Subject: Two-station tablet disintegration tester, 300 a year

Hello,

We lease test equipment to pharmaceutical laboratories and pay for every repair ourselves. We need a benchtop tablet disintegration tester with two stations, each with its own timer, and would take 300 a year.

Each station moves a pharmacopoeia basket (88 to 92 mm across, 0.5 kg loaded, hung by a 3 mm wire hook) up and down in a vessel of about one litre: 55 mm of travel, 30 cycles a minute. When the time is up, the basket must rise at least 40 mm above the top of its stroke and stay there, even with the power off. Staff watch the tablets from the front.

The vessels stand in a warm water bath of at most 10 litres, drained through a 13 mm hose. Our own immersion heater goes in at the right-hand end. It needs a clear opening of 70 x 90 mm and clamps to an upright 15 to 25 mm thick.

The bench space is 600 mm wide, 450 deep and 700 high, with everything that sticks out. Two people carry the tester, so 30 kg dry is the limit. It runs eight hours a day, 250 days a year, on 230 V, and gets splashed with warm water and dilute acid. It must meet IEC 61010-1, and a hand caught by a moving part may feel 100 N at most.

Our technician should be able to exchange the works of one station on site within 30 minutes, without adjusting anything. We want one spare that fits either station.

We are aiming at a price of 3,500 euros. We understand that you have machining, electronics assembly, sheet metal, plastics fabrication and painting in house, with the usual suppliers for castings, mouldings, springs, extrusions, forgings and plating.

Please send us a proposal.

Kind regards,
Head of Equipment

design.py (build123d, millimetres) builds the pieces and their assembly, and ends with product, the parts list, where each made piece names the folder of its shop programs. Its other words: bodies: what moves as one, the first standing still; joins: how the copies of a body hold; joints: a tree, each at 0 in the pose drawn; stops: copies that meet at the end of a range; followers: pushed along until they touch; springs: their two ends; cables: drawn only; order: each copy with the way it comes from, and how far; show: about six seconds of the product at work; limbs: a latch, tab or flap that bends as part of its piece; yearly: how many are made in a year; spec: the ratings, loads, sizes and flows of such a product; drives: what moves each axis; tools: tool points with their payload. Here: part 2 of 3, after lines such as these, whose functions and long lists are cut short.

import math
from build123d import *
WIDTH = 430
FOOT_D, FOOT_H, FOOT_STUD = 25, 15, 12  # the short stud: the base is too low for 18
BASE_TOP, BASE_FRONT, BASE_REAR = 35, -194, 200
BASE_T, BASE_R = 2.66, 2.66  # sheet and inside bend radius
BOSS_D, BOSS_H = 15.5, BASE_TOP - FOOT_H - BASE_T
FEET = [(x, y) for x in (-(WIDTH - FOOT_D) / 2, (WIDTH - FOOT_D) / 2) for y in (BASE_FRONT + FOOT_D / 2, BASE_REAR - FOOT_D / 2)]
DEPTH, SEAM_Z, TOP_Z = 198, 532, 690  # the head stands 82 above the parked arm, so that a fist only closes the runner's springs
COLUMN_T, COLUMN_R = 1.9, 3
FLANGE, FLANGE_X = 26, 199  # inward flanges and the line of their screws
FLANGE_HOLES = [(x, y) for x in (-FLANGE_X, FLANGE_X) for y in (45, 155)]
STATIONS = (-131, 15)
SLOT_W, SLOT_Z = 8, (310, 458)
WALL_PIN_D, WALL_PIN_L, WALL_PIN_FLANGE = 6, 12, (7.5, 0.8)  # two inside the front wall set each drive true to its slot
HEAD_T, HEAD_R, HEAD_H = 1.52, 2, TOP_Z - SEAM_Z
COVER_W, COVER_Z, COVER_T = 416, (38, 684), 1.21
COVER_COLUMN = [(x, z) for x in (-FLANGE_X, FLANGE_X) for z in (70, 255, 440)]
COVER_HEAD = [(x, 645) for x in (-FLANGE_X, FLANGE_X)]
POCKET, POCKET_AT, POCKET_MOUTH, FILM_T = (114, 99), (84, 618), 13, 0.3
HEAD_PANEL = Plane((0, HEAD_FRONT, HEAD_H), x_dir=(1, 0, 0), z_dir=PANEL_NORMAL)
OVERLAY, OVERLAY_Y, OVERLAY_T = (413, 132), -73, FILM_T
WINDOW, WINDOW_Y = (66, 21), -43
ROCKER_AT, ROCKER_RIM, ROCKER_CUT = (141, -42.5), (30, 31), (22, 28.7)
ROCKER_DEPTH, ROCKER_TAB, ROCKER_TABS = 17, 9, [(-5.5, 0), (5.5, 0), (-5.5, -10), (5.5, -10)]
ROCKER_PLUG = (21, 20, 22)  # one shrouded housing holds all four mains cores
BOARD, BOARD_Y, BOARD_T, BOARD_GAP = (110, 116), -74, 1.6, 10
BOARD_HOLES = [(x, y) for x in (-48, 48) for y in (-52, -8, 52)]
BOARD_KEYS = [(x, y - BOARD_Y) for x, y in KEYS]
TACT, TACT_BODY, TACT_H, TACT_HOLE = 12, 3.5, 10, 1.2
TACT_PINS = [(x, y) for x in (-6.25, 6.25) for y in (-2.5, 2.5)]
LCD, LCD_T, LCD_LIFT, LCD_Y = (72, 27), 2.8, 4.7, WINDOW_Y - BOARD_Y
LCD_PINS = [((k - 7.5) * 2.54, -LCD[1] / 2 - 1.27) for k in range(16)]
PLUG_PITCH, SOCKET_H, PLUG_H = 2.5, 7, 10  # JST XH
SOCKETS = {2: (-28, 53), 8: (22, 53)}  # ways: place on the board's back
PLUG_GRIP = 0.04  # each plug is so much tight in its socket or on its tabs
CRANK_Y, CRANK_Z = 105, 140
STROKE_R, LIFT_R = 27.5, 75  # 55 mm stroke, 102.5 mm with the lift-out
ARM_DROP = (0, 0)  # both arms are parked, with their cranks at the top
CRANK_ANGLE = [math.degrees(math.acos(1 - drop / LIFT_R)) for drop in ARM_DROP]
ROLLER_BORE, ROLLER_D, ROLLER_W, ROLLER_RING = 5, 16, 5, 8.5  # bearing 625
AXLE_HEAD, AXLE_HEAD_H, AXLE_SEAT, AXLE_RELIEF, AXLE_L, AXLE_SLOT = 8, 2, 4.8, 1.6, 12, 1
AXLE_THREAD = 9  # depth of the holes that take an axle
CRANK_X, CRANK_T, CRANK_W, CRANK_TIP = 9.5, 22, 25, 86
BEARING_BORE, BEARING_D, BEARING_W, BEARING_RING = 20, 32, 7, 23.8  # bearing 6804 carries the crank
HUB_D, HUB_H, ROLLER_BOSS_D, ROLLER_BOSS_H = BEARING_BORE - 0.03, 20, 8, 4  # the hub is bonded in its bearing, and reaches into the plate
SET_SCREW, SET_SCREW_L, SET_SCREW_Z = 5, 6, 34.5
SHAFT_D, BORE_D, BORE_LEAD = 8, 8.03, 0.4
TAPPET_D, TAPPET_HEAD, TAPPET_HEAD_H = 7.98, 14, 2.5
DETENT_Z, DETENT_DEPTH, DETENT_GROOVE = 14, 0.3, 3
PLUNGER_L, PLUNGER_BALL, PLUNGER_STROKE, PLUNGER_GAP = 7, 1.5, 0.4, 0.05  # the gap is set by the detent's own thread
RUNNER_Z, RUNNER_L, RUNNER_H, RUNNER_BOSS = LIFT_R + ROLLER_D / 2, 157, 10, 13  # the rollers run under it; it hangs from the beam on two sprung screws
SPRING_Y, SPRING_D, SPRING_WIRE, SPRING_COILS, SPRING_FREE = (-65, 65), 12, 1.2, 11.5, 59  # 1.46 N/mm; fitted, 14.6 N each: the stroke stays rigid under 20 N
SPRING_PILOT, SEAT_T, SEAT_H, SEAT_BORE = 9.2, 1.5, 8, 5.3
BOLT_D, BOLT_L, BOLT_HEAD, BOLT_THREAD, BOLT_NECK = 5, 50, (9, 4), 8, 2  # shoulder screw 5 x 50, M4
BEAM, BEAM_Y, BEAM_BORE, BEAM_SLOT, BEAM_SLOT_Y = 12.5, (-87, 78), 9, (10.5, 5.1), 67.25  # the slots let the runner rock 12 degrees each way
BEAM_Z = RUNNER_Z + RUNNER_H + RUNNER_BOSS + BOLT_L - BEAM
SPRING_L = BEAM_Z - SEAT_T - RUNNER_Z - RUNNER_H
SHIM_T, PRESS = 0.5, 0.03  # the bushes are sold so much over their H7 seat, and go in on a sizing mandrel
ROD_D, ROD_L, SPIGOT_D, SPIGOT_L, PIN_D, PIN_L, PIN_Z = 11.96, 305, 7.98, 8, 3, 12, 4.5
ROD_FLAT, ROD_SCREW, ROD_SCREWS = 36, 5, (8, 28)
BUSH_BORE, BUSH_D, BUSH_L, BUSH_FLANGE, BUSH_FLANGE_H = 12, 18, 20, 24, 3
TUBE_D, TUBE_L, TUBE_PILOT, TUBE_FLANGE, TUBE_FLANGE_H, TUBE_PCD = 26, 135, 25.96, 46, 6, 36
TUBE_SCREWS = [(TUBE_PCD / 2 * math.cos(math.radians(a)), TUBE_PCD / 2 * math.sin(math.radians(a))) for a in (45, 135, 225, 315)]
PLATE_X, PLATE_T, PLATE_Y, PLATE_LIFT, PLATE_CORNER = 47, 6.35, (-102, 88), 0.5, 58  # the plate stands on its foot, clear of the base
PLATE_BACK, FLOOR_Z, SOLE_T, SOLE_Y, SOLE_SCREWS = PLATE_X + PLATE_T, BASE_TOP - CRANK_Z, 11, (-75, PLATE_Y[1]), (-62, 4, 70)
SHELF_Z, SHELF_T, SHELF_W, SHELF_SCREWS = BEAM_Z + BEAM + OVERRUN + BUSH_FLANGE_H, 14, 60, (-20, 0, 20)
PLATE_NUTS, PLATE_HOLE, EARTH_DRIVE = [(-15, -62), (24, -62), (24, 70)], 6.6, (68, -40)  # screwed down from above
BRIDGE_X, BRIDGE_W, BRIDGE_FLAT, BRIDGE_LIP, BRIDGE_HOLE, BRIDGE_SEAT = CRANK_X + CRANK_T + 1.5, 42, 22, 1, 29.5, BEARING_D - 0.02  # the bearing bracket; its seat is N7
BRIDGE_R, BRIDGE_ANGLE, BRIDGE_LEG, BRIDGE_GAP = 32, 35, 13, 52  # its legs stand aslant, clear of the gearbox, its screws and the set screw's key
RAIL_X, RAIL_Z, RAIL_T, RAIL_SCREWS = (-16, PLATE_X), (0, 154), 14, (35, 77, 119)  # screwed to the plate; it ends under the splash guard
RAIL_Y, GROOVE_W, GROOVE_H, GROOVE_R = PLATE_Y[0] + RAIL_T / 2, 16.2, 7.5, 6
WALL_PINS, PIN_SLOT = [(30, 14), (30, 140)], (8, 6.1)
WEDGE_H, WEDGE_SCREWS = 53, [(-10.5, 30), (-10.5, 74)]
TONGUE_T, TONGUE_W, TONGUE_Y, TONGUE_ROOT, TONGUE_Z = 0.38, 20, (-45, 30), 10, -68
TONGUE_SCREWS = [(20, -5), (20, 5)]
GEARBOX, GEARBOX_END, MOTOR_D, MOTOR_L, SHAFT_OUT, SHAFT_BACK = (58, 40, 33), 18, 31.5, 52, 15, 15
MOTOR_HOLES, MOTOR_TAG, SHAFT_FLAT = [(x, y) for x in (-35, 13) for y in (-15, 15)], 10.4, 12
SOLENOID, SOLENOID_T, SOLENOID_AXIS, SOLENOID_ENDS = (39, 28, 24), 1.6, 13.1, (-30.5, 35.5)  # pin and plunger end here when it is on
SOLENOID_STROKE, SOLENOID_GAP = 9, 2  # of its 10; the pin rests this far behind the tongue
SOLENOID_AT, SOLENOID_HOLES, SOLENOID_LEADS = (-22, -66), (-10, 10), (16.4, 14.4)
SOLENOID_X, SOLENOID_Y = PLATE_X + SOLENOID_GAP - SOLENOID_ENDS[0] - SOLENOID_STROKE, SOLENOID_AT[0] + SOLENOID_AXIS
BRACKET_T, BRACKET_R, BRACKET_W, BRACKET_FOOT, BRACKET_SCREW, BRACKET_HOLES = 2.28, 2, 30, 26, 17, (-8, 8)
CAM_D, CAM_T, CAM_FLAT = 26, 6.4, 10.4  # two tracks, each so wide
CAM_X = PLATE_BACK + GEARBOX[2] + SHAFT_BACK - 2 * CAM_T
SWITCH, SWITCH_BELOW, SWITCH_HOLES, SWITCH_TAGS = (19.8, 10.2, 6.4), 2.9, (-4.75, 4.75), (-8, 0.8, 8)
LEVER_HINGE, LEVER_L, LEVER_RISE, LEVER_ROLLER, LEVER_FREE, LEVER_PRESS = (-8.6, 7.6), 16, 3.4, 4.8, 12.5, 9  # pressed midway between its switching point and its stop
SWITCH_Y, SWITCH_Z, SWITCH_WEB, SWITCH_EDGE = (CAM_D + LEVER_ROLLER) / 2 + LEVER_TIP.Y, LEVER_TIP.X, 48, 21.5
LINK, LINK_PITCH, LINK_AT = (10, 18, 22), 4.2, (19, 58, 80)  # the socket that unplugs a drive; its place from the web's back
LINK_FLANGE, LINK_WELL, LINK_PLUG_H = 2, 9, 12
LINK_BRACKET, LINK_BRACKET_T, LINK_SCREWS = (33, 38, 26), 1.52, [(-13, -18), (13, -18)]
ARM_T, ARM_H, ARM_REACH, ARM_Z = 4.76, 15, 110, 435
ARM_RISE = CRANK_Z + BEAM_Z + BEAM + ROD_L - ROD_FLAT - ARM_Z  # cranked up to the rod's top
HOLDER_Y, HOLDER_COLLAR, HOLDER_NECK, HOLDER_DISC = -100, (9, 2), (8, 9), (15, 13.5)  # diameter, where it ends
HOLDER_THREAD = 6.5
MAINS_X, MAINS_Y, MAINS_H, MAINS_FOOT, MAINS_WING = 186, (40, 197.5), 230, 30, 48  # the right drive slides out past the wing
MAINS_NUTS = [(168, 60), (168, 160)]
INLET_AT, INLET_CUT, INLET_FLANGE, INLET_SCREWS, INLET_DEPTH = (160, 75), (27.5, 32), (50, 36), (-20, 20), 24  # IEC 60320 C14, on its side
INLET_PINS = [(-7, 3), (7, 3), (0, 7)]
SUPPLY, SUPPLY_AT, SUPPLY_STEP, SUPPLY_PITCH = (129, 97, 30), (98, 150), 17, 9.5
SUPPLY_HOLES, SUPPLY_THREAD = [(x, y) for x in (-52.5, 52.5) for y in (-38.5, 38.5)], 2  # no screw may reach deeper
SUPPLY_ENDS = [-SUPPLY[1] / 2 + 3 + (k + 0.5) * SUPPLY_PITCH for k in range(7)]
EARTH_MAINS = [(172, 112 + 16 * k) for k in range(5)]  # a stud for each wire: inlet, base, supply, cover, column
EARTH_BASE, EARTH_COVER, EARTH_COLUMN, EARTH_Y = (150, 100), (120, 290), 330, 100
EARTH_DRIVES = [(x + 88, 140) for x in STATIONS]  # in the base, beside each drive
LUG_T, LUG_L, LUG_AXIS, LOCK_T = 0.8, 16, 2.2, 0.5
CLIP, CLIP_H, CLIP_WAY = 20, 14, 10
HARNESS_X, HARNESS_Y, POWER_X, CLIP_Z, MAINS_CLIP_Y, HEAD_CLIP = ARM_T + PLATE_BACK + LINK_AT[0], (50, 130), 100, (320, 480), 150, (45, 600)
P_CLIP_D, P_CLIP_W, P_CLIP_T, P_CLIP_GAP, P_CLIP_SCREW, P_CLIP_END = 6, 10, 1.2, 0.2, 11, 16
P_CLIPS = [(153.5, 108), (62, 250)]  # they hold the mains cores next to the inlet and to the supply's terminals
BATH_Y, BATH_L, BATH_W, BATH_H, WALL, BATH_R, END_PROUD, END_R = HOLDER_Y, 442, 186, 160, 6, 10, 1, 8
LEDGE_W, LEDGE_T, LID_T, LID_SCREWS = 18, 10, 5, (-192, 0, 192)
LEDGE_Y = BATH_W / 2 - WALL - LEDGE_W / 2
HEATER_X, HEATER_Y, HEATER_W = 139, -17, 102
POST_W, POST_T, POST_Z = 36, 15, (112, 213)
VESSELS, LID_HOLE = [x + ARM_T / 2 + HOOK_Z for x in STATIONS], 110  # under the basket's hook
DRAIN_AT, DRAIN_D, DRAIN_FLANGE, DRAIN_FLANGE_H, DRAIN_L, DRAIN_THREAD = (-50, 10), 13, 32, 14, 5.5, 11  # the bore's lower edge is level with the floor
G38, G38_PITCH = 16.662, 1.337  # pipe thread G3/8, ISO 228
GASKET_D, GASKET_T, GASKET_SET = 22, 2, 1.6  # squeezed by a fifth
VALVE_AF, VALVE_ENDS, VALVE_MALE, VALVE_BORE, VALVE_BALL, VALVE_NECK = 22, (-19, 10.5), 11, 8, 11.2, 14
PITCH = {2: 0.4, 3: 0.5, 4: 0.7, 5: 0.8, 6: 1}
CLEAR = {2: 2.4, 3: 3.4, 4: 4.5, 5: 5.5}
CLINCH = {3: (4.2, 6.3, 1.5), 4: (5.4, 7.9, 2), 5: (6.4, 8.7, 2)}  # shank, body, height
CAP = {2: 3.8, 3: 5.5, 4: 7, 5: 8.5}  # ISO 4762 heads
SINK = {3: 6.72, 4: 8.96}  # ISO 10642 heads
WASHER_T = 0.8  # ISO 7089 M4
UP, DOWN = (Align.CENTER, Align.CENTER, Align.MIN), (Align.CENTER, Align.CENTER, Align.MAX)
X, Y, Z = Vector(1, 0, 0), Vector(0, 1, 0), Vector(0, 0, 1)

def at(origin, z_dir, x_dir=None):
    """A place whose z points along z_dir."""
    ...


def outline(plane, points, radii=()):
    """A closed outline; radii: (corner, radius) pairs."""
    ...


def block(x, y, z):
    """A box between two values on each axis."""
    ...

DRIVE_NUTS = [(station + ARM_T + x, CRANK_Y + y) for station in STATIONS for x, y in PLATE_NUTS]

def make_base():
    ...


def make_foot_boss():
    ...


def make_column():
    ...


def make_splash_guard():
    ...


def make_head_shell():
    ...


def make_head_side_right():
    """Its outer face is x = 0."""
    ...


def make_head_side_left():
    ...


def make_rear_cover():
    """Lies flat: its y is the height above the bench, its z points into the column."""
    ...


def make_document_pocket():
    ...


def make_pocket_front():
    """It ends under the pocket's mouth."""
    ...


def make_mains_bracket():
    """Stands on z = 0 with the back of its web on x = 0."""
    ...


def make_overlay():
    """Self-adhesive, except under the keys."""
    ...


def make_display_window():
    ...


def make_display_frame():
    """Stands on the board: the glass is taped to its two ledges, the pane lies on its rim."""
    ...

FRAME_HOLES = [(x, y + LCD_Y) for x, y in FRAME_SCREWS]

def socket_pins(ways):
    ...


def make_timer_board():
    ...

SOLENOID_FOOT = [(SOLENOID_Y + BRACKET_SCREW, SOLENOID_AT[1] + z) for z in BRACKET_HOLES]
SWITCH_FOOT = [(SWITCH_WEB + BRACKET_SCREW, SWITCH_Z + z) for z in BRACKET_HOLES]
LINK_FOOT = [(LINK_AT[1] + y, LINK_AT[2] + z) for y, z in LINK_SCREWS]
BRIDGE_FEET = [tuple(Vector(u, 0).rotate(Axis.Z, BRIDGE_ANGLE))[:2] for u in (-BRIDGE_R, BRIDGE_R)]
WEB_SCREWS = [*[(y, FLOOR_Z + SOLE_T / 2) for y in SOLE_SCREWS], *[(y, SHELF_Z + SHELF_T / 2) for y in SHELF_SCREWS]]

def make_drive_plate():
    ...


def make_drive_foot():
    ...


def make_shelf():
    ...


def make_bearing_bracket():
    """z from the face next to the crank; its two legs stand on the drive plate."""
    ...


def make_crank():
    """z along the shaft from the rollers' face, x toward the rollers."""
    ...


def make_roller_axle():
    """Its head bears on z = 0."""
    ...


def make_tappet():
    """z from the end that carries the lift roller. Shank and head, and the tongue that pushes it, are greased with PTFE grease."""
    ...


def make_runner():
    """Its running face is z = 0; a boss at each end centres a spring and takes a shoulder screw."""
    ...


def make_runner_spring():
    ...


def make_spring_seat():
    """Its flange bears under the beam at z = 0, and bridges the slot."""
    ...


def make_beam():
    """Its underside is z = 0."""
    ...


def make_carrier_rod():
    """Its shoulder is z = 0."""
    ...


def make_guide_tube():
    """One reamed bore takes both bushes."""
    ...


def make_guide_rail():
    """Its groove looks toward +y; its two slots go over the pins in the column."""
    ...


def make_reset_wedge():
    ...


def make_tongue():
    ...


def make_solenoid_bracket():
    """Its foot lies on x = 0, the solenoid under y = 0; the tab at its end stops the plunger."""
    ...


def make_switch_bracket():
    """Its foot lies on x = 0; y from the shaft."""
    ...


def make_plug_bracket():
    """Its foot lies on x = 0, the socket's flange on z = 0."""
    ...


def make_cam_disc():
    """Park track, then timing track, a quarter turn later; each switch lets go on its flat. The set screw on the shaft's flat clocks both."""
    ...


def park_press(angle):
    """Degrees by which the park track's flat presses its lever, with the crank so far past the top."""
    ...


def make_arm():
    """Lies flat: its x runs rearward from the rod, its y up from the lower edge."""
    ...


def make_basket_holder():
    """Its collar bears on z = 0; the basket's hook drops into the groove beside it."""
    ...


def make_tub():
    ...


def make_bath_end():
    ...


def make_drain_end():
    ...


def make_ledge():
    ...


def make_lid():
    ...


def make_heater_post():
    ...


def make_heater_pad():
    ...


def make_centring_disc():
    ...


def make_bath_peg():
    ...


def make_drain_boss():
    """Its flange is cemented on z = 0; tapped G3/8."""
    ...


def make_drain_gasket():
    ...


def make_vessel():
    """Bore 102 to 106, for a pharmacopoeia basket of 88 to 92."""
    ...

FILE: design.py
# ---- Bought: fasteners and bearings

def make_screw(kind, d, length):
    """kind: button (ISO 7380), cap (ISO 4762), pan (ISO 7045), sunk (ISO 10642) or set (ISO 4026)."""
    r, tip = d / 2, 0.12 * d
    head = {"button": [(r, 0), (0.95 * d, 0), (0.95 * d, 0.08 * d), (0.86 * d, 0.22 * d), (0.65 * d, 0.42 * d), (0.39 * d, 0.55 * d)],
            "cap": [(r, 0), (CAP.get(d, d) / 2, 0), (CAP.get(d, d) / 2, d)],
            "pan": [(r, 0), *[({3: 2.8, 4: 4}.get(d, r) * u, {3: 2.4, 4: 3.1}.get(d, r) * v) for u, v in ((1, 0), (1, 0.45), (0.85, 0.78), (0.58, 1))]],
            "sunk": [(r, r - 1.12 * d), (1.12 * d, 0)], "set": [(r, 0)]}[kind]
    top = head[-1][1]
    with BuildPart() as screw:
        revolve(outline(Plane.XZ, [(0, -length), (r - tip, -length), (r, tip - length), *head, (0, top)]), Axis.Z)
        with BuildSketch(Plane.XY.offset(top)):
            if kind == "pan":
                Rectangle(d, 0.2 * d)
                Rectangle(0.2 * d, d)
            else:
                RegularPolygon({"cap": 0.75 * d, "set": d / 2}.get(kind, d / 2 + 0.5) / 2, 6, major_radius=False)
        extrude(amount=-0.35 * d, mode=Mode.SUBTRACT)
    return screw.part


def make_shoulder_screw():
    """Its shoulder seats on z = 0."""
    with BuildPart() as screw:
        Cylinder(BOLT_D / 2, BOLT_L, align=UP)
        Cylinder(1.5, BOLT_NECK, align=DOWN)
        with Locations((0, 0, -BOLT_THREAD)):
            Cylinder(2, BOLT_THREAD - BOLT_NECK, align=UP)
        with Locations((0, 0, BOLT_L)):
            Cylinder(BOLT_HEAD[0] / 2, BOLT_HEAD[1], align=UP)
        chamfer(screw.edges().group_by(Axis.Z)[0] + screw.edges().group_by(Axis.Z)[-1], 0.4)
        with BuildSketch(Plane.XY.offset(BOLT_L + BOLT_HEAD[1])):
            RegularPolygon(BOLT_D / 4, 6, major_radius=False)
        extrude(amount=-2, mode=Mode.SUBTRACT)
    return screw.part


def make_ring(bore, d, height):
    with BuildPart() as ring:
        Cylinder(d / 2, height, align=UP)
        Hole(bore / 2)
    return ring.part


def make_pin(d, length):
    with BuildPart() as pin:
        Cylinder(d / 2, length, align=UP)
        chamfer(pin.edges().group_by(Axis.Z)[-1], 0.1 * d)
    return pin.part


def make_wall_pin():
    with BuildPart() as pin:
        Cylinder(WALL_PIN_D / 2, WALL_PIN_L, align=UP)
        chamfer(pin.edges().group_by(Axis.Z)[-1], 1)
        Cylinder(WALL_PIN_FLANGE[0] / 2, WALL_PIN_FLANGE[1], align=UP)
    return pin.part


def make_spring_pin():
    with BuildPart() as pin:
        Cylinder(PIN_D / 2, PIN_L, align=UP)
        chamfer(pin.edges().filter_by(GeomType.CIRCLE), 0.3)
        Hole(PIN_D / 2 - 0.6)
        add(block((-PIN_D, 0), (-0.18, 0.18), (0, PIN_L)), mode=Mode.SUBTRACT)
    return pin.part


def make_clinch_nut(d):
    shank, body, height = CLINCH[d]
    with BuildPart() as nut:
        Cylinder(body / 2, height, align=UP)
        Cylinder(shank / 2, 0.9, align=DOWN)
        Hole(d / 2)
    return nut.part


def make_nut():
    with BuildPart() as nut:
        with BuildSketch():
            RegularPolygon(3.5, 6, major_radius=False)
            Circle(2, mode=Mode.SUBTRACT)
        extrude(amount=3.2)
    return nut.part


def make_lock_washer():
    with BuildPart() as washer:
        Cylinder(4, LOCK_T, align=UP)
        Hole(2.15)
        with PolarLocations(4, 11):
            Box(2, 0.4, LOCK_T, align=UP, mode=Mode.SUBTRACT)
    return washer.part


def make_bush():
    """Its flange bears on z = 0."""
    with BuildPart() as bush:
        Cylinder(BUSH_FLANGE / 2, BUSH_FLANGE_H, align=UP)
        Cylinder((BUSH_D + PRESS) / 2, BUSH_L - BUSH_FLANGE_H, align=DOWN)
        chamfer(bush.edges().group_by(Axis.Z)[0], 0.4)
        Hole(BUSH_BORE / 2)
    return bush.part


def make_foot():
    with BuildPart() as foot:
        Cone(FOOT_D / 2 - 2, FOOT_D / 2, FOOT_H, align=DOWN)
        fillet(foot.edges().group_by(Axis.Z)[0], 2.5)
        Cylinder(FOOT_D / 2 - 3, 2, align=DOWN, mode=Mode.SUBTRACT)
    return foot.part


def make_foot_stud():
    with BuildPart() as stud:
        Cylinder(3, FOOT_STUD, align=UP)
        chamfer(stud.edges().group_by(Axis.Z)[-1], 0.6)
        Cylinder(FOOT_D / 2 - 3, 2, align=DOWN)
    return stud.part


def make_plunger_body():
    with BuildPart() as body:
        Cylinder(1.5, PLUNGER_L, align=DOWN)
        chamfer(body.edges().filter_by(GeomType.CIRCLE), 0.25)
        Hole(PLUNGER_BALL / 2 + 0.02, PLUNGER_BALL)
        with Locations((0, 0, -PLUNGER_L)):
            Box(3, 0.4, 0.5, align=UP, mode=Mode.SUBTRACT)
    return body.part


def make_plunger_ball():
    with BuildPart() as ball:
        Sphere(PLUNGER_BALL / 2)
    return ball.part


# ---- Bought: motor, solenoid and switches

MOTOR_END = GEARBOX_END - GEARBOX[0] - MOTOR_L


def make_gearbox():
    """Its mounting face is z = 0, the motor lies toward -x."""
    with BuildPart() as gearbox:
        with Locations((GEARBOX_END - GEARBOX[0] / 2, 0)):
            Box(*GEARBOX, align=DOWN)
        fillet(gearbox.edges().filter_by(Axis.Z), 3)
        Cylinder(6.5, 1, align=UP)
        Hole(SHAFT_D / 2 + 0.05)
        with Locations(*MOTOR_HOLES):
            Hole(2, 6)
    return gearbox.part


def make_motor():
    with BuildPart() as motor:
        with Locations(at((MOTOR_END, 0, -GEARBOX[2] / 2), X)):
            Cylinder(MOTOR_D / 2, MOTOR_L, align=UP)
            fillet(motor.faces().sort_by(Axis.X)[0].edges(), 1.5)
            Cylinder(6.3, 2.4, align=DOWN)
            with Locations((-MOTOR_TAG, 0), (MOTOR_TAG, 0)):
                Box(0.5, 2.8, 8, align=DOWN)
    return motor.part


def make_motor_shaft():
    with BuildPart() as shaft:
        with Locations((0, 0, SHAFT_OUT)):
            Cylinder(SHAFT_D / 2, SHAFT_OUT + GEARBOX[2] + SHAFT_BACK, align=DOWN)
        chamfer(shaft.edges().filter_by(GeomType.CIRCLE), 0.4)
        for z in (SHAFT_OUT - SHAFT_FLAT, -GEARBOX[2] - SHAFT_BACK):  # one flat at each end, in line
            add(block((SHAFT_D / 2 - 1, SHAFT_D), (-SHAFT_D, SHAFT_D), (z, z + SHAFT_FLAT)), mode=Mode.SUBTRACT)
    return shaft.part


def make_solenoid_frame():
    """Its base is z = 0; it pushes toward -x."""
    long, wide, high = SOLENOID
    with BuildPart() as frame:
        Box(long, wide, high, align=UP)
        add(block((SOLENOID_T - long / 2, long / 2 - SOLENOID_T), (-wide, wide), (SOLENOID_T, high)), mode=Mode.SUBTRACT)
        with Locations(*[(x, 0) for x in SOLENOID_HOLES]):
            Hole(1.5)
        with Locations(at((-long / 2, 0, SOLENOID_AXIS), X)):
            Cylinder(5, 0.3 * long, align=UP)  # the core that the plunger meets
            Hole(1.55)
        with Locations(at((long / 2, 0, SOLENOID_AXIS), X)):
            Hole(5.05, SOLENOID_T)
    return frame.part


def make_solenoid_coil():
    with BuildPart() as coil:
        with Locations(at((0, 0, SOLENOID_AXIS), X)):
            Cylinder(10.5, SOLENOID[0] - 2 * SOLENOID_T)
            Hole(5.05)
        with Locations(*[at((x, 10, SOLENOID_AXIS), Y) for x in SOLENOID_LEADS]):
            Cylinder(0.6, 10, align=UP)
    return coil.part


def make_solenoid_plunger():
    """Switched off; ordered without its spring, as the tongue pushes it back."""
    nose = SOLENOID_STROKE - 0.2 * SOLENOID[0]
    tip, end = (x + SOLENOID_STROKE for x in SOLENOID_ENDS)
    with BuildPart() as plunger:
        with Locations(at((nose, 0, SOLENOID_AXIS), X)):
            Cylinder(5, end - nose, align=UP)
            Cylinder(1.5, nose - tip, align=DOWN)
        with Locations((end, 0, SOLENOID_AXIS)):
            Box(16, 3, 10, mode=Mode.SUBTRACT)
        with Locations(at((end - 4.2, 0, SOLENOID_AXIS), Y)):
            Hole(1.5)
    return plunger.part


def make_switch_case():
    with BuildPart() as case:
        with Locations((0, SWITCH[1] / 2 - SWITCH_BELOW)):
            Box(*SWITCH, align=UP)
        with Locations(*[(x, 0) for x in SWITCH_HOLES]):
            Hole(1.175)
        with Locations((*LEVER_HINGE, SWITCH[2] / 2)):
            Cylinder(0.65, 3.8, mode=Mode.SUBTRACT)
        with Locations(*[(x, -SWITCH_BELOW - 3.2, SWITCH[2] / 2) for x in SWITCH_TAGS]):
            Box(0.5, 6.4, 3.2)
    return case.part


def make_switch_lever():
    """Its hinge is the z axis."""
    with BuildPart() as lever:
        Cylinder(0.6, 3.6)
        add(block((0, LEVER_L + 1), (-0.15, 0.15), (-1.8, 1.8)))
        add(block((LEVER_L - 1, LEVER_L + 1), (0, LEVER_RISE + 0.7), (-1.8, 1.8)))
        with Locations((LEVER_L, LEVER_RISE)):
            Cylinder(LEVER_ROLLER / 2, 3)
    return lever.part


def make_tact_switch():
    with BuildPart() as switch:
        Box(TACT, TACT, TACT_BODY, align=UP)
        with Locations(*[(x, y, 1.3) for x, y in TACT_PINS]):
            Box(0.3, 1, 4.8, align=DOWN)
            Box(0.7, 1, 0.3, align=DOWN)
        with Locations((0, 0, TACT_BODY)):
            Hole(3.5, 1.3)
    return switch.part


def make_tact_plunger():
    with BuildPart() as plunger:
        with Locations((0, 0, TACT_H)):
            Cone(3.4, 3, TACT_H - TACT_BODY, align=DOWN)
        with Locations((0, 0, TACT_BODY)):
            Cylinder(3.4, 0.8, align=DOWN)
        chamfer(plunger.edges().filter_by(GeomType.CIRCLE).sort_by(Axis.Z)[-1], 0.3)
    return plunger.part


def make_rocker_housing():
    """Its rim bears on z = 0."""
    end, behind = ROCKER_CUT[1] / 2, -HEAD_T - OVERLAY_T - 0.05
    with BuildPart() as housing:
        with BuildSketch():
            RectangleRounded(*ROCKER_RIM, 3.5)
        extrude(amount=4)
        chamfer(housing.edges().group_by(Axis.Z)[-1], 1)
        Box(ROCKER_CUT[0] - 0.3, ROCKER_CUT[1] - 0.3, ROCKER_DEPTH, align=DOWN)
        barb = extrude(outline(Plane.YZ, [(end - 0.2, behind), (end - 0.2, -11), (end + 0.5, behind)]), 5, both=True)
        mirror(barb, Plane.XZ)
        with Locations((0, 0, -5)):
            Cylinder(9.8, 10, align=UP, mode=Mode.SUBTRACT)
        with Locations(at((0, 0, 2), X)):
            Cylinder(0.65, 21, mode=Mode.SUBTRACT)
        with Locations(*[(x, y, -ROCKER_DEPTH) for x, y in ROCKER_TABS]):
            Box(6.3, 0.8, ROCKER_TAB, align=DOWN)
    return housing.part


def make_rocker():
    """It tips about the x axis."""
    with BuildPart() as rocker:
        Sphere(9.5)
        extrude(outline(Plane.YZ, [(-10, -3), (10, -3), (10, 5), (0, 3.5), (-10, 5)]), 10, both=True, mode=Mode.INTERSECT)
        with Locations(at((0, 0, 0), X)):
            Cylinder(0.6, 20.8)
    return rocker.part


# ---- Bought: display, plugs, supply and wiring parts

def make_lcd_glass():
    with BuildPart() as glass:
        Box(*LCD, LCD_T, align=UP)
    return glass.part


def make_lcd_pin():
    """A clip on the glass's lower edge; its shoulder stands on the board."""
    reach = -LCD[1] / 2 - LCD_PINS[0][1]
    with BuildPart() as pin:
        add(block((-0.75, 0.75), (-0.15, reach + 1.5), (-0.3, LCD_T + 0.3)))
        add(block((-1, 1), (reach, reach + 2), (0, LCD_T)), mode=Mode.SUBTRACT)
        Box(1.5, 0.3, LCD_LIFT, align=DOWN)
        Box(0.6, 0.3, LCD_LIFT + BOARD_T + 1, align=DOWN)
    return pin.part


def make_socket(ways):
    long = (ways + 1) * PLUG_PITCH
    with BuildPart() as socket:
        Box(long, 5.8, SOCKET_H, align=UP)
        add(block((0.8 - long / 2, long / 2 - 0.8), (-2.1, 2.1), (2, SOCKET_H)), mode=Mode.SUBTRACT)
        add(block((-0.8, 0.8), (0, 2.9), (2, SOCKET_H)), mode=Mode.SUBTRACT)  # keyway
        with Locations(*socket_pins(ways)):
            Box(0.64, 0.64, 3.4, align=DOWN)
    return socket.part


def make_plug(ways):
    long = (ways + 1) * PLUG_PITCH
    with BuildPart() as plug:
        add(block((0.8 - long / 2, long / 2 - 0.8), (-2.1 - PLUG_GRIP / 2, 2.1 + PLUG_GRIP / 2), (2, PLUG_H)))
        add(block((-0.7, 0.7), (0, 2.8), (2, PLUG_H)))
    return plug.part


def make_rocker_plug():
    """It bears on the switch's back at z = 0, and fits over its tabs."""
    with BuildPart() as plug:
        with Locations((0, sum(y for _, y in ROCKER_TABS) / len(ROCKER_TABS))):
            Box(*ROCKER_PLUG, align=DOWN)
        fillet(plug.edges().filter_by(Axis.Z), 1.5)
        with Locations(*ROCKER_TABS):
            Box(6.3, 0.8 - PLUG_GRIP, ROCKER_TAB + 1, align=DOWN, mode=Mode.SUBTRACT)
    return plug.part


def link_nose(height, grip=0):
    """The keyed part of the drive's plug, down from the socket's mouth."""
    with BuildPart() as nose:
        with Locations((0, 0, LINK_FLANGE)):
            Box(LINK[0] - 2, LINK[1] - 2 + grip, height, align=DOWN)
        chamfer(nose.edges().filter_by(Axis.Z).group_by(Axis.X)[0], 1.5)
    return nose.part


def make_link_socket():
    """Its flange bears on z = 0."""
    end, behind, well = LINK[1] / 2, -LINK_BRACKET_T - 0.05, link_nose(LINK_WELL)
    with BuildPart() as socket:
        Box(*LINK, align=DOWN)
        Box(LINK[0] + 3, LINK[1] + 3, LINK_FLANGE, align=UP)
        barb = extrude(outline(Plane.YZ, [(end, behind), (end, -7), (end + 0.7, behind)]), 2, both=True)
        mirror(barb, Plane.XZ)
        add(well, mode=Mode.SUBTRACT)
    return socket.part


def make_link_plug():
    nose = link_nose(LINK_WELL - 0.5, PLUG_GRIP)
    with BuildPart() as plug:
        add(nose)
        with Locations((0, 0, LINK_FLANGE)):
            Box(*LINK[:2], LINK_PLUG_H, align=UP)
    return plug.part


def make_p_clip():
    """Its lower leg lies on z = 0; cables run through it along y."""
    r, bend = (P_CLIP_D + P_CLIP_T) / 2, 1 + P_CLIP_T / 2
    centre, upper = r + P_CLIP_T / 2, 1.5 * P_CLIP_T + P_CLIP_GAP
    fall = math.degrees(math.asin((centre - upper - bend) / (r + bend)))
    knee = (r + bend) * math.cos(math.radians(fall))
    with BuildPart() as clip:
        with BuildLine(Plane.XZ) as path:
            Line((P_CLIP_END, P_CLIP_T / 2), (0, P_CLIP_T / 2))
            CenterArc((0, centre), r, -90, -270 - fall)
            CenterArc((knee, upper + bend), bend, 180 - fall, 90 + fall)
            Line((knee, upper), (P_CLIP_END, upper))
        with BuildSketch(Plane((P_CLIP_END, 0, P_CLIP_T / 2), x_dir=Y, z_dir=-X)):
            Rectangle(P_CLIP_W, P_CLIP_T)
        sweep(path=path.line)
        with Locations((P_CLIP_SCREW, 0)):
            Hole(2.2)
        fillet(clip.edges().filter_by(Axis.Z).group_by(Axis.X)[-1], 0.4 * P_CLIP_W)
    return clip.part


def make_inlet():
    """Its flange bears on z = 0."""
    with BuildPart() as inlet:
        with BuildSketch():
            RectangleRounded(*INLET_FLANGE, 6)
        extrude(amount=3)
        with BuildSketch():
            RectangleRounded(INLET_CUT[0] - 0.4, INLET_CUT[1] - 0.4, 2.3)
        extrude(amount=-INLET_DEPTH)
        extrude(outline(Plane.XY.offset(3), [(-12.3, -3.3), (12.3, -3.3), (12.3, 8.3), (7.3, 13.3), (-7.3, 13.3), (-12.3, 8.3)]), 16.5, dir=-Z, mode=Mode.SUBTRACT)
        with Locations(*[(x, y, -13.5) for x, y in INLET_PINS]):
            Box(2, 4, 15, align=UP)
        with Locations(*[(x, y, -INLET_DEPTH) for x, y in INLET_PINS]):
            Box(0.8, 6.3, 8, align=DOWN)
        with Locations(*[(x, 0, 3) for x in INLET_SCREWS]):
            CounterSinkHole(CLEAR[3] / 2, SINK[3] / 2, 3, 90)
        with BuildSketch(Plane.XY.offset(3)):  # fuse drawer
            with Locations((0, -10.2)):
                Rectangle(24, 8)
                Rectangle(23, 7, mode=Mode.SUBTRACT)
        extrude(amount=-1.5, mode=Mode.SUBTRACT)
    return inlet.part


SUPPLY_EDGE, SUPPLY_BLOCK = SUPPLY[0] / 2 - SUPPLY_STEP, (SUPPLY_ENDS[0] - SUPPLY_PITCH / 2 - 0.75, SUPPLY_ENDS[-1] + SUPPLY_PITCH / 2 + 0.75)


def make_supply():
    """Its base is z = 0, its terminals lie toward +x."""
    long, wide, high = SUPPLY
    with BuildPart() as supply:
        add(block((-long / 2, SUPPLY_EDGE), (-wide / 2, wide / 2), (0, high)))
        Box(long, wide, SUPPLY_THREAD + 1, align=UP)
        add(block((SUPPLY_EDGE, long / 2 - 2), SUPPLY_BLOCK, (0, high - 5)))
        with Locations(*[(SUPPLY_EDGE + SUPPLY_STEP / 2, y, high - 13) for y in SUPPLY_ENDS]):
            Box(SUPPLY_STEP, SUPPLY_PITCH - 1.5, 8, align=UP, mode=Mode.SUBTRACT)
            Cylinder(3.3, 2.5, align=UP)
        with Locations((-SUPPLY_STEP / 2, 0, high)), GridLocations(8, 0, 12, 1):
            Box(4, 76, 2, mode=Mode.SUBTRACT)
        with Locations(*SUPPLY_HOLES):
            Cylinder(1.5, SUPPLY_THREAD, align=UP, mode=Mode.SUBTRACT)
    return supply.part


def make_terminal_cover():
    with BuildPart() as cover:
        add(block((SUPPLY_EDGE, SUPPLY[0] / 2), SUPPLY_BLOCK, (SUPPLY[2] - 5, SUPPLY[2] - 3.8)))
        add(block((SUPPLY[0] / 2 - 1.2, SUPPLY[0] / 2), SUPPLY_BLOCK, (SUPPLY[2] - 9, SUPPLY[2] - 5)))
    return cover.part


def make_earth_lug():
    """A ring terminal whose barrel points along +x."""
    with BuildPart() as lug:
        Cylinder(4, LUG_T, align=UP)
        add(block((0, 8), (-2, 2), (0, LUG_T)))
        with Locations(at((7, 0, LUG_AXIS), X)):
            Cylinder(LUG_AXIS - 0.1, LUG_L - 7, align=UP)
        Hole(2.15)
    return lug.part


def make_cable_clip():
    """Cables run through it along y."""
    with BuildPart() as clip:
        Box(CLIP, CLIP, 2, align=UP)
        Box(CLIP_WAY + 4, 6, CLIP_H, align=UP)
        with Locations((0, 0, 2)):
            Box(CLIP_WAY, 6, CLIP_WAY, align=UP, mode=Mode.SUBTRACT)
    return clip.part


# ---- Bought: drain

def make_valve_body():
    """Along x about its ball; the male end points to +x."""
    with BuildPart() as body:
        with BuildSketch(Plane.YZ.offset(VALVE_ENDS[0])):
            RegularPolygon(VALVE_AF / 2, 6, major_radius=False)
        extrude(amount=VALVE_ENDS[1] - VALVE_ENDS[0] - 2)
        with Locations(at((VALVE_ENDS[1], 0, 0), X)):
            Cylinder(GASKET_D / 2, 2, align=DOWN)
            Cylinder(G38 / 2, VALVE_MALE, align=UP)
            Hole(VALVE_BORE / 2)
        Cylinder(5, VALVE_NECK, align=UP)
        with Locations(at((VALVE_ENDS[0], 0, 0), -X)):
            CounterBoreHole(VALVE_BORE / 2, G38 / 2, 9.5)
        Sphere(VALVE_BALL / 2 + 0.03, mode=Mode.SUBTRACT)
        Cylinder(2.53, VALVE_NECK, align=UP, mode=Mode.SUBTRACT)
    return body.part


def make_valve_handle():
    low = VALVE_NECK + 0.3
    with BuildPart() as handle:
        with BuildSketch(Plane.XY.offset(low)):
            Circle(6.5)
            with Locations((0, 22)):
                Circle(3)
            make_hull()
        extrude(amount=13)
        extrude(outline(Plane.YZ, [(-7, low), (8, low), (26, low + 5), (26, low + 13), (10, low + 11), (-7, low + 9)]), 7, both=True, mode=Mode.INTERSECT)
        with Locations((0, 0, low + 8)):
            Cylinder(3, 5, align=UP, mode=Mode.SUBTRACT)
            Cylinder(2.5, 1.5, align=UP)  # the head of the handle's screw
        with Locations((0, 0, low + 8.7)):
            Box(5, 0.8, 1, align=UP, mode=Mode.SUBTRACT)
        Sphere(VALVE_BALL / 2)
        Cylinder(2.5, low + 1, align=UP)
        with Locations(at((0, 0, 0), Y)):
            Cylinder(VALVE_BORE / 2 - 0.5, VALVE_BALL, mode=Mode.SUBTRACT)
    return handle.part


def make_hose_tail():
    """Its hexagon bears on z = 0."""
    with BuildPart() as tail:
        with BuildSketch():
            RegularPolygon(VALVE_AF / 2, 6, major_radius=False)
        extrude(amount=5)
        Cylinder(G38 / 2, 8, align=DOWN)
        Cylinder(7, 35, align=UP)
        chamfer(tail.edges().group_by(Axis.Z)[-1], 1)
        for z in (21.5, 27):  # the two barbs
            revolve(outline(Plane.XZ, [(7, z - 2.5), (7, z + 1), (6, z + 1)]), Axis.Z, mode=Mode.SUBTRACT)
        Hole(5)
    return tail.part


if __name__ == "__main__":
    # Places
    panel = Pos(0, 0, SEAM_Z) * HEAD_PANEL.location
    boards = [panel * Pos(x, BOARD_Y, -BOARD_GAP - BOARD_T) for x in STATIONS]
    tacts = [board * Pos(x, y, BOARD_T) for board in boards for x, y in BOARD_KEYS]
    lcds = [board * Pos(0, LCD_Y, BOARD_T + LCD_LIFT) for board in boards]
    sockets = {ways: [board * Pos(*place) * Rot(180, 0, 0) for board in boards] for ways, place in SOCKETS.items()}
    rocker = panel * Pos(*ROCKER_AT, OVERLAY_T)
    pocket = at((-WIDTH / 2, *POCKET_AT), -X, -Y)
    drives = [Pos(x + ARM_T, CRANK_Y, CRANK_Z) for x in STATIONS]
    turned = [drive * Rot(-angle, 0, 0) for drive, angle in zip(drives, CRANK_ANGLE)]
    cranks = [place * at((CRANK_X, 0, 0), X, Z) for place in turned]
    carriers = [drive * Pos(0, 0, BEAM_Z - drop) for drive, drop in zip(drives, ARM_DROP)]
    runners = [drive * Pos(0, 0, RUNNER_Z - drop) for drive, drop in zip(drives, ARM_DROP)]
    coils = [runner * Pos(0, y, RUNNER_H) for runner in runners for y in SPRING_Y]
    bridges = [drive * Rot(BRIDGE_ANGLE, 0, 0) * at((BRIDGE_X, 0, 0), X) for drive in drives]
    rollers = [place for crank, carrier in zip(cranks, carriers) for place in (
        crank * at((STROKE_R, 0, -ROLLER_BOSS_H), -Z), crank * at((LIFT_R, 0, -ROLLER_BOSS_H), -Z), carrier * at((0, BEAM_Y[0] - SHIM_T, BEAM / 2), -Y))]
    detents = [crank * at((LIFT_R, -TAPPET_D / 2 - PLUNGER_GAP, DETENT_Z), Y) for crank in cranks]
    motors = [drive * at((PLATE_BACK, 0, 0), -X, -Z) for drive in drives]
    solenoids = [drive * at((SOLENOID_X, SOLENOID_Y, SOLENOID_AT[1]), -Y) for drive in drives]
    cams = [place * at((CAM_X, 0, 0), X, Y) for place in turned]
    switches = [drive * at((CAM_X + k * CAM_T, SWITCH_Y, SWITCH_Z), -X, -Z) for drive in drives for k in (1, 2)]
    presses = [press for angle in CRANK_ANGLE for press in (park_press(angle), LEVER_PRESS)]
    levers = [switch * Pos(*LEVER_HINGE, SWITCH[2] / 2) * Rot(0, 0, LEVER_FREE - press) for switch, press in zip(switches, presses)]
    links = [drive * Pos(PLATE_BACK, 0, 0) * Pos(*LINK_AT) for drive in drives]
    arms = [Pos(x, CRANK_Y, ARM_Z - drop) for x, drop in zip(STATIONS, ARM_DROP)]
    holders = [arm * at((ARM_T / 2, HOLDER_Y - CRANK_Y, ARM_H / 2), X) for arm in arms]
    inlet = at((INLET_AT[0], MAINS_Y[1], INLET_AT[1]), Y, Z)
    supply = at((MAINS_X - BRACKET_T, *SUPPLY_AT), -X, Z)

    earths = [  # each stud's head, the sheet that it stands in, and that sheet's thickness
        *[(at((x, MAINS_Y[1], z), -Y, -X), "Mains bracket-1", BRACKET_T) for x, z in EARTH_MAINS],
        (at((*EARTH_BASE, BASE_TOP - BASE_T), Z, Y), "Base-1", BASE_T), (at((EARTH_COVER[0], DEPTH + COVER_T, EARTH_COVER[1]), -Y, -Z), "Rear cover-1", COVER_T),
        (at((FLANGE_X, DEPTH, EARTH_COLUMN), -Y, -Z), "Column-1", COLUMN_T), (at((FLANGE_X, EARTH_Y, SEAM_Z), -Z, -X), "Column-1", COLUMN_T),
        (at((FLANGE_X, EARTH_Y, SEAM_Z), Z, -X), "Head side right-1", HEAD_T),
        *[(at((x, y, BASE_TOP - BASE_T), Z, Y), "Base-1", BASE_T) for x, y in EARTH_DRIVES]]
    bonds = [(drive * at((PLATE_X, *EARTH_DRIVE), X, -Z), f"Drive plate-{k + 1}", PLATE_T) for k, drive in enumerate(drives)]
    lugs = [place * Pos(0, 0, t) for place, _, t in earths + bonds]
    clips = [*[at((POWER_X, COLUMN_T, z), Y) for z in CLIP_Z], *[at((WIDTH / 2 - COLUMN_T, MAINS_CLIP_Y, z), -X) for z in CLIP_Z],
             *[at((x + HARNESS_X, y, TOP_Z - HEAD_T), -Z) for x in STATIONS for y in HARNESS_Y], at((WIDTH / 2 - HEAD_T, *HEAD_CLIP), -X)]
    p_clips = [at((MAINS_X - BRACKET_T, y, z), -X) for y, z in P_CLIPS]
    p_screws = [place * Pos(P_CLIP_SCREW, 0, 2 * P_CLIP_T + P_CLIP_GAP) for place in p_clips]
    bath = Pos(0, BATH_Y, BASE_TOP)
    drain = bath * at((-BATH_L / 2, *DRAIN_AT), -X)
    valve = bath * Pos(-BATH_L / 2 - DRAIN_FLANGE_H - GASKET_SET - VALVE_ENDS[1], *DRAIN_AT)
    outlet = valve * at((VALVE_ENDS[0], 0, 0), -X)

    def each(piece, places):
        return [place * piece for place in places]

    def within(frames, places):
        return [frame * place for frame in frames for place in places]

    assembly = Compound(children=[
        Pos(0, 0, BASE_TOP) * make_base(),  # Base-1
        *each(make_foot_boss(), [Pos(x, y, FOOT_H) for x, y in FEET]),  # Foot boss
        *each(make_foot(), [Pos(x, y, FOOT_H) for x, y in FEET]),  # Rubber foot
        *each(make_foot_stud(), [Pos(x, y, FOOT_H) for x, y in FEET]),  # Foot stud
        Pos(0, 0, BASE_TOP) * make_column(),  # Column-1
        *each(make_clinch_nut(5), [Pos(x, y, BASE_TOP + COLUMN_T) for x, y in FLANGE_HOLES]),  # Column nut
        *each(make_screw("button", 5, 8), [at((x, y, BASE_TOP - BASE_T), -Z) for x, y in FLANGE_HOLES]),  # Column screw
        *each(make_wall_pin(), within(drives, [at((x, COLUMN_T - CRANK_Y, z), Y) for x, z in WALL_PINS])),  # Wall pin
        *each(make_splash_guard(), [at((x, COLUMN_T, sum(SLOT_Z) / 2), Y) for x in STATIONS]),  # Splash guard
        *each(make_cable_clip(), clips),  # Cable clip
        Pos(0, 0, SEAM_Z) * make_head_shell(),  # Head shell-1
        Pos(-WIDTH / 2, 0, SEAM_Z) * make_head_side_left(),  # Head side left-1
        Pos(WIDTH / 2, 0, SEAM_Z) * make_head_side_right(),  # Head side right-1
        *each(make_clinch_nut(4), [Pos(x, y, SEAM_Z + HEAD_T) for x, y in FLANGE_HOLES]),  # Head nut
        *each(make_screw("button", 4, 6), [at((x, y, SEAM_Z - COLUMN_T), -Z) for x, y in FLANGE_HOLES]),  # Head screw
        pocket * make_document_pocket(),  # Document pocket-1
        pocket * Pos(0, 0, FILM_T) * make_pocket_front(),  # Pocket front-1
        at((0, DEPTH + COVER_T, 0), -Y) * make_rear_cover(),  # Rear cover-1
        *each(make_clinch_nut(4), [at((x, DEPTH - t, z), -Y) for holes, t in ((COVER_COLUMN, COLUMN_T), (COVER_HEAD, HEAD_T)) for x, z in holes]),  # Cover nut
        *each(make_screw("button", 4, 6), [at((x, DEPTH + COVER_T, z), Y) for x, z in COVER_COLUMN + COVER_HEAD]),  # Cover screw
        panel * make_overlay(),  # Overlay-1
        *each(make_display_window(), [panel * Pos(x, WINDOW_Y) * Rot(180, 0, 0) for x in STATIONS]),  # Display window
        rocker * make_rocker_housing(),  # Mains switch-1
        rocker * Pos(0, 0, 2) * Rot(8, 0, 0) * make_rocker(),  # Mains rocker-1
        rocker * Pos(0, 0, -ROCKER_DEPTH) * make_rocker_plug(),  # Rocker plug-1
        *each(make_ring(3, CLINCH[3][0], BOARD_GAP), within(boards, [at((x, y, BOARD_T + BOARD_GAP), -Z) for x, y in BOARD_HOLES])),  # Standoff
        *each(make_timer_board(), boards),  # Timer board
        *each(make_screw("pan", 3, 6), within(boards, [at((x, y, 0), -Z) for x, y in BOARD_HOLES])),  # Board screw
        *each(make_tact_switch(), tacts),  # Key switch
        *each(make_tact_plunger(), tacts),  # Key plunger
        *each(make_display_frame(), within(boards, [Pos(0, LCD_Y, BOARD_T)])),  # Display frame
        *each(make_screw("pan", 3, 8), within(boards, [at((x, y, 0), -Z) for x, y in FRAME_HOLES])),  # Frame screw
        *each(make_lcd_glass(), lcds),  # Display
        *each(make_lcd_pin(), within(lcds, [Pos(x, y) for x, y in LCD_PINS])),  # Display pin
        *each(make_socket(2), sockets[2]),  # Power socket
        *each(make_plug(2), sockets[2]),  # Power plug
        *each(make_socket(8), sockets[8]),  # Drive socket
        *each(make_plug(8), sockets[8]),  # Drive plug
        *each(make_drive_plate(), drives),  # Drive plate
        *each(make_drive_foot(), within(drives, [Pos(0, 0, FLOOR_Z)])),  # Drive foot
        *each(make_shelf(), within(drives, [Pos(0, 0, SHELF_Z)])),  # Shelf
        *each(make_screw("cap", 5, 16), within(drives, [at((PLATE_BACK, y, z), X) for y, z in WEB_SCREWS])),  # Edge screw
        *each(make_clinch_nut(5), [at((x, y, BASE_TOP - BASE_T), -Z) for x, y in DRIVE_NUTS]),  # Plate nut
        *each(make_ring(5.3, 10, 1), [Pos(x, y, BASE_TOP + SOLE_T) for x, y in DRIVE_NUTS]),  # Plate washer
        *each(make_screw("cap", 5, 20), [Pos(x, y, BASE_TOP + SOLE_T + 1) for x, y in DRIVE_NUTS]),  # Plate screw
        *each(make_gearbox(), motors),  # Gearbox
        *each(make_motor(), motors),  # Motor
        *each(make_motor_shaft(), within(turned, [at((PLATE_BACK, 0, 0), -X, Y)])),  # Motor shaft
        *each(make_ring(4.3, 9, WASHER_T), within(motors, [Pos(x, y, PLATE_T) for x, y in MOTOR_HOLES])),  # Motor washer
        *each(make_screw("button", 4, 12), within(motors, [Pos(x, y, PLATE_T + WASHER_T) for x, y in MOTOR_HOLES])),  # Motor screw
        *each(make_bearing_bracket(), bridges),  # Bearing bracket
        *each(make_screw("cap", 4, 16), within(drives, [at((PLATE_BACK, y, z), X) for y, z in BRIDGE_FEET])),  # Bearing screw
        *each(make_ring(BEARING_RING + 0.1, BEARING_D, BEARING_W), within(bridges, [Pos(0, 0, BRIDGE_LIP)])),  # Bearing outer ring
        *each(make_ring(BEARING_BORE, BEARING_RING, BEARING_W), within(bridges, [Pos(0, 0, BRIDGE_LIP)])),  # Bearing inner ring
        *each(make_crank(), cranks),  # Crank
        *each(make_screw("set", SET_SCREW, SET_SCREW_L), within(cranks, [at((0, 1 - SHAFT_D / 2 - SET_SCREW_L, SET_SCREW_Z), -Y)])),  # Crank set screw
        *each(make_tappet(), within(cranks, [Pos(LIFT_R, 0, -ROLLER_BOSS_H)])),  # Tappet
        *each(make_plunger_body(), detents),  # Detent
        *each(make_plunger_ball(), within(detents, [Pos(0, 0, PLUNGER_GAP + DETENT_DEPTH - PLUNGER_BALL / 2)])),  # Detent ball
        *each(make_ring(ROLLER_BORE, ROLLER_RING, ROLLER_W), rollers),  # Roller inner ring
        *each(make_ring(ROLLER_RING + 0.1, ROLLER_D, ROLLER_W), rollers),  # Roller
        *each(make_roller_axle(), within(rollers, [Pos(0, 0, ROLLER_W)])),  # Roller axle
        *each(make_runner(), runners),  # Runner
        *each(make_runner_spring(), coils),  # Runner spring
        *each(make_spring_seat(), within(coils, [at((0, 0, SPRING_L + SEAT_T), -Z)])),  # Spring seat
        *each(make_shoulder_screw(), within(coils, [Pos(0, 0, RUNNER_BOSS)])),  # Runner screw
        *each(make_beam(), carriers),  # Beam
        *each(make_ring(4, 8, SHIM_T), within(carriers, [at((0, BEAM_Y[0], BEAM / 2), -Y)])),  # Shim
        *each(make_carrier_rod(), within(carriers, [Pos(0, 0, BEAM)])),  # Carrier rod
        *each(make_spring_pin(), within(carriers, [at((-PIN_L / 2, 0, BEAM - PIN_Z), X)])),  # Cross pin
        *each(make_guide_tube(), within(drives, [Pos(0, 0, SHELF_Z)])),  # Guide tube
        *each(make_bush(), within(drives, [at((0, 0, SHELF_Z), -Z), Pos(0, 0, SHELF_Z + TUBE_L)])),  # Bush
        *each(make_screw("cap", 4, 16), within(drives, [Pos(x, y, SHELF_Z + SHELF_T + TUBE_FLANGE_H) for x, y in TUBE_SCREWS])),  # Tube screw
        *each(make_guide_rail(), within(drives, [Pos(0, RAIL_Y, 0)])),  # Guide rail
        *each(make_screw("cap", 4, 16), within(drives, [at((PLATE_BACK, RAIL_Y, z), X) for z in RAIL_SCREWS])),  # Rail screw
        *each(make_reset_wedge(), within(drives, [Pos(0, 0, FLOOR_Z + SOLE_T)])),  # Reset wedge
        *each(make_screw("sunk", 4, 20), within(drives, [at((x, y, FLOOR_Z), -Z) for x, y in WEDGE_SCREWS])),  # Sunk screw
        *each(make_tongue(), within(drives, [at((PLATE_X, 0, TONGUE_Z), -X)])),  # Tongue
        *each(make_screw("button", 3, 5), within(drives, [at((PLATE_X - TONGUE_T, y, TONGUE_Z + z), -X) for y, z in TONGUE_SCREWS])),  # Tongue screw
        *each(make_solenoid_bracket(), within(drives, [Pos(PLATE_BACK, SOLENOID_Y, SOLENOID_AT[1])])),  # Solenoid bracket
        *each(make_solenoid_frame(), solenoids),  # Solenoid frame
        *each(make_solenoid_coil(), solenoids),  # Solenoid coil
        *each(make_solenoid_plunger(), solenoids),  # Solenoid plunger
        *each(make_screw("pan", 3, 4), within(solenoids, [at((x, 0, -BRACKET_T), -Z) for x in SOLENOID_HOLES])),  # Solenoid screw
        *each(make_switch_bracket(), within(drives, [Pos(PLATE_BACK, 0, SWITCH_Z)])),  # Switch bracket
        *each(make_screw("pan", 3, 6), within(drives, [at((PLATE_BACK + BRACKET_T, y, z), X) for y, z in SOLENOID_FOOT])),  # Bracket screw
        *each(make_ring(3.2, 7, 0.5), within(drives, [at((PLATE_BACK + BRACKET_T, y, z), X) for y, z in SWITCH_FOOT])),  # Setting washer
        *each(make_screw("pan", 3, 8), within(drives, [at((PLATE_BACK + BRACKET_T + 0.5, y, z), X) for y, z in SWITCH_FOOT])),  # Setting screw
        *each(make_cam_disc(), cams),  # Cam disc
        *each(make_screw("set", 3, 6), within(cams, [at((SHAFT_D / 2 - 1 + 6, 0, CAM_T / 2), X)])),  # Cam set screw
        *each(make_switch_case(), switches),  # Cam switch
        *each(make_switch_lever(), levers),  # Switch lever
        *each(make_screw("cap", 2, 16), within(switches[1::2], [at((x, 0, 0), -Z) for x in SWITCH_HOLES])),  # Switch screw
        *each(make_plug_bracket(), within(links, [Pos(-LINK_AT[0], 0, 0)])),  # Plug bracket
        *each(make_screw("pan", 3, 6), within(drives, [at((PLATE_BACK + LINK_BRACKET_T, y, z), X) for y, z in LINK_FOOT])),  # Plug bracket screw
        *each(make_link_socket(), links),  # Harness socket
        *each(make_link_plug(), links),  # Harness plug
        *each(make_arm(), within(arms, [at((-ARM_T / 2, 0, 0), X)])),  # Arm
        *each(make_screw("cap", ROD_SCREW, 12), within(arms, [at((-ARM_T / 2, 0, ARM_RISE + z), -X) for z in ROD_SCREWS])),  # Arm screw
        *each(make_basket_holder(), holders),  # Basket holder
        *each(make_screw("cap", 3, 10), within(holders, [at((0, 0, -ARM_T), -Z)])),  # Holder screw
        Pos(MAINS_X, 0, BASE_TOP) * make_mains_bracket(),  # Mains bracket-1
        *each(make_clinch_nut(4), [Pos(x, y, BASE_TOP + BRACKET_T) for x, y in MAINS_NUTS]),  # Mains nut
        *each(make_screw("button", 4, 8), [at((x, y, BASE_TOP - BASE_T), -Z) for x, y in MAINS_NUTS]),  # Mains screw
        inlet * make_inlet(),  # Inlet-1
        *each(make_clinch_nut(3), [inlet * at((x, 0, -BRACKET_T), -Z) for x in INLET_SCREWS]),  # Inlet nut
        *each(make_screw("sunk", 3, 8), [inlet * Pos(x, 0, 3) for x in INLET_SCREWS]),  # Inlet screw
        supply * make_supply(),  # Supply-1
        supply * make_terminal_cover(),  # Terminal cover-1
        *each(make_screw("pan", 3, 4), [supply * at((x, y, -BRACKET_T), -Z) for x, y in SUPPLY_HOLES]),  # Supply screw
        *each(make_p_clip(), p_clips),  # Mains clip
        *each(make_clinch_nut(4), within(p_clips, [at((P_CLIP_SCREW, 0, -BRACKET_T), -Z)])),  # Clip nut
        *each(make_ring(4.3, 9, WASHER_T), p_screws),  # Clip washer
        *each(make_screw("pan", 4, 8), within(p_screws, [Pos(0, 0, WASHER_T)])),  # Clip screw
        *each(make_pin(4, 10), [place for place, *_ in earths]),  # Earth stud
        *each(make_pin(4, 16), [place for place, *_ in bonds]),  # Drive stud
        *each(make_earth_lug(), lugs),  # Earth lug
        *each(make_lock_washer(), within(lugs, [Pos(0, 0, LUG_T)])),  # Lock washer
        *each(make_nut(), within(lugs, [Pos(0, 0, LUG_T + LOCK_T)])),  # Earth nut
        bath * make_tub(),  # Tub-1
        *each(make_centring_disc(), [bath * Pos(x, 0, WALL) for x in VESSELS]),  # Centring disc
        *each(make_bath_peg(), [bath * at((x, 0, 0), -Z) for x in VESSELS]),  # Bath peg
        bath * at((BATH_L / 2 - WALL, 0, 0), X) * make_bath_end(),  # Bath end-1
        bath * at((-BATH_L / 2, 0, 0), X) * make_drain_end(),  # Drain end-1
        *each(make_ledge(), [bath * Pos(0, y, BATH_H - LEDGE_T) for y in (-LEDGE_Y, LEDGE_Y)]),  # Ledge
        bath * Pos(0, 0, BATH_H) * make_lid(),  # Lid-1
        *each(make_screw("pan", 4, 20), [bath * Pos(x, y, BATH_H + LID_T) for x in LID_SCREWS for y in (-LEDGE_Y, LEDGE_Y)]),  # Lid screw
        bath * at((BATH_L / 2, HEATER_Y, POST_Z[0]), X) * make_heater_post(),  # Heater post-1
        bath * at((BATH_L / 2 - WALL, HEATER_Y, BATH_H), X) * make_heater_pad(),  # Heater pad-1
        drain * make_drain_boss(),  # Drain boss-1
        *each(make_drain_gasket(), [drain * Pos(0, 0, DRAIN_FLANGE_H), outlet]),  # Drain gasket
        valve * make_valve_body(),  # Valve body-1
        valve * make_valve_handle(),  # Valve handle-1
        outlet * Pos(0, 0, GASKET_SET) * make_hose_tail(),  # Hose tail-1
        *each(make_vessel(), [bath * Pos(x, 0, WALL) for x in VESSELS]),  # Vessel
    ])

    def point(place, *xyz):
        return list((place * Pos(*xyz or (0, 0, 0))).position)

    def way(place, axis=Z):
        return list((place * Pos(axis)).position - place.position)

    def named(piece, count, station=0):
        """The copies of a piece that belong to one station."""
        return [f"{piece}-{station * count + k + 1}" for k in range(count)]

    def made(folder, material, finish, **more):
        return {"folder": folder, "material": material, "finish": finish, **more}

    def unit(name, material, finish, grams, **more):
        return {"bought": name, "material": material, "finish": finish, "grams": grams, **more}

    def thread(male, d, start, end, pitch=None):
        return {"male": male, "d": d, "pitch": pitch or PITCH[d], "from": list(start), "to": list(end)}

    def put(copies, come=None, travel=20):
        return {"put": [copies] if isinstance(copies, str) else copies, **({"from": list(come), "travel": travel} if come else {})}

    def lead_in(copies, *moves):
        return {"put": copies, "path": [list(move) for move in moves]}

    PAINT = "#d3d1c4 paint"
    MOTOR = "worm gear motor 24 V 30 rpm, 1.8 N m, 0.6 A, 58 x 40, two 8 mm shafts with flats"
    PUSHER = "push solenoid 24 V, 12 W, frame 39 x 28 x 24, stroke 10, without spring"
    MICRO = "roller-lever microswitch 20 x 10 x 6.4, changeover, gold contacts 0.1 A 30 V DC, solder tags"
    ROCKER = "lit rocker switch 30 x 31, green, cut-out 28.5 x 22, 2-pole, 16 A, 230 V"
    TACTILE = "tactile switch 12 x 12 x 10, through-hole, 2.6 N"
    GLASS = "segment LCD glass 6 digits, 16 pins at 2.54, 72 x 27, 5 V"
    POWER = "switch-mode power supply 230 V to 24 V 4.5 A 108 W, cased, with terminal cover"
    VALVE = "mini ball valve G3/8, male to female, lever handle, 15 bar"
    DETENT = "spring-loaded ball detent screw M3 x 7, slotted, stainless, 1.5 to 3 N"
    FOOT = "rubber foot with stud 25 x 15, M6 x 12, 27 kg"
    pieces = {
        "Base": made("base", "steel DC01", PAINT),
        "Foot boss": made("foot_boss", "mild steel S235", PAINT, threads=[thread(False, 6, (0, 0, 0), (0, 0, BOSS_H))]),
        "Column": made("column", "steel DC01", PAINT),
        "Splash guard": made("splash_guard", "foam", "black foam"),
        "Head shell": made("head_shell", "steel DC01", PAINT),
        "Head side left": made("head_side_left", "steel DC01", PAINT),
        "Head side right": made("head_side_right", "steel DC01", PAINT),
        "Document pocket": made("document_pocket", "PET", "clear"),
        "Pocket front": made("pocket_front", "PET", "clear"),
        "Rear cover": made("rear_cover", "steel DC01", PAINT),
        "Overlay": made("overlay", "PET", "#8b8c87 plastic"),
        "Display window": made("display_window", "acrylic", "clear"),
        "Display frame": made("display_frame", "ABS", "black plastic"),
        "Timer board": made("timer_board", "FR4", "green"),
        "Drive plate": made("drive_plate", "aluminium 5052-H32", "aluminium"),
        "Drive foot": made("drive_foot", "aluminium 6061-T6", "aluminium"),
        "Shelf": made("shelf", "aluminium 6061-T6", "aluminium"),
        "Bearing bracket": made("bearing_bracket", "aluminium 6061-T6", "aluminium"),
        "Crank": made("crank", "aluminium 6061-T6", "aluminium", threads=[thread(False, 4, (STROKE_R, 0, -ROLLER_BOSS_H), (STROKE_R, 0, AXLE_THREAD - ROLLER_BOSS_H))]),
        "Tappet": made("tappet", "stainless steel 303", "greased stainless steel", threads=[thread(False, 4, (0, 0, 0), (0, 0, AXLE_THREAD))]),
        "Roller axle": made("roller_axle", "stainless steel 303", "stainless steel", threads=[thread(True, 4, (0, 0, -AXLE_SEAT - AXLE_RELIEF), (0, 0, -AXLE_L))]),
        "Runner": made("runner", "acetal (POM)", "white plastic"),
        "Runner spring": made("runner_spring", "spring steel", "oiled spring steel"),
        "Spring seat": made("spring_seat", "acetal (POM)", "white plastic"),
        "Beam": made("beam", "aluminium 6061-T6", "aluminium", threads=[thread(False, 4, (0, BEAM_Y[0], BEAM / 2), (0, BEAM_Y[0] + AXLE_THREAD, BEAM / 2))]),
        "Carrier rod": made("carrier_rod", "stainless steel 303", "stainless steel"),
        "Guide tube": made("guide_tube", "aluminium 6061-T6", "black anodised aluminium"),
        "Guide rail": made("guide_rail", "acetal (POM)", "black plastic"),
        "Reset wedge": made("reset_wedge", "acetal (POM)", "white plastic"),
        "Tongue": made("tongue", "stainless spring steel 301", "stainless steel", flexible=True),
        "Solenoid bracket": made("solenoid_bracket", "galvanised steel DX51D", "zinc steel"),
        "Switch bracket": made("switch_bracket", "galvanised steel DX51D", "zinc steel"),
        "Plug bracket": made("plug_bracket", "galvanised steel DX51D", "zinc steel"),
        "Cam disc": made("cam_disc", "aluminium 6061-T6", "aluminium"),
        "Arm": made("arm", "stainless steel 304", "stainless steel"),
        "Basket holder": made("basket_holder", "stainless steel 304", "polished stainless steel", threads=[thread(False, 3, (0, 0, 0), (0, 0, HOLDER_THREAD))]),
        "Mains bracket": made("mains_bracket", "galvanised steel DX51D", "zinc steel"),
        "Tub": made("tub", "acrylic", "clear"),
        "Bath end": made("bath_end", "acrylic", "clear"),
        "Drain end": made("drain_end", "acrylic", "clear"),
        "Ledge": made("ledge", "acrylic", "clear"),
        "Lid": made("lid", "acrylic", "clear"),
        "Heater post": made("heater_post", "acrylic", "clear"),
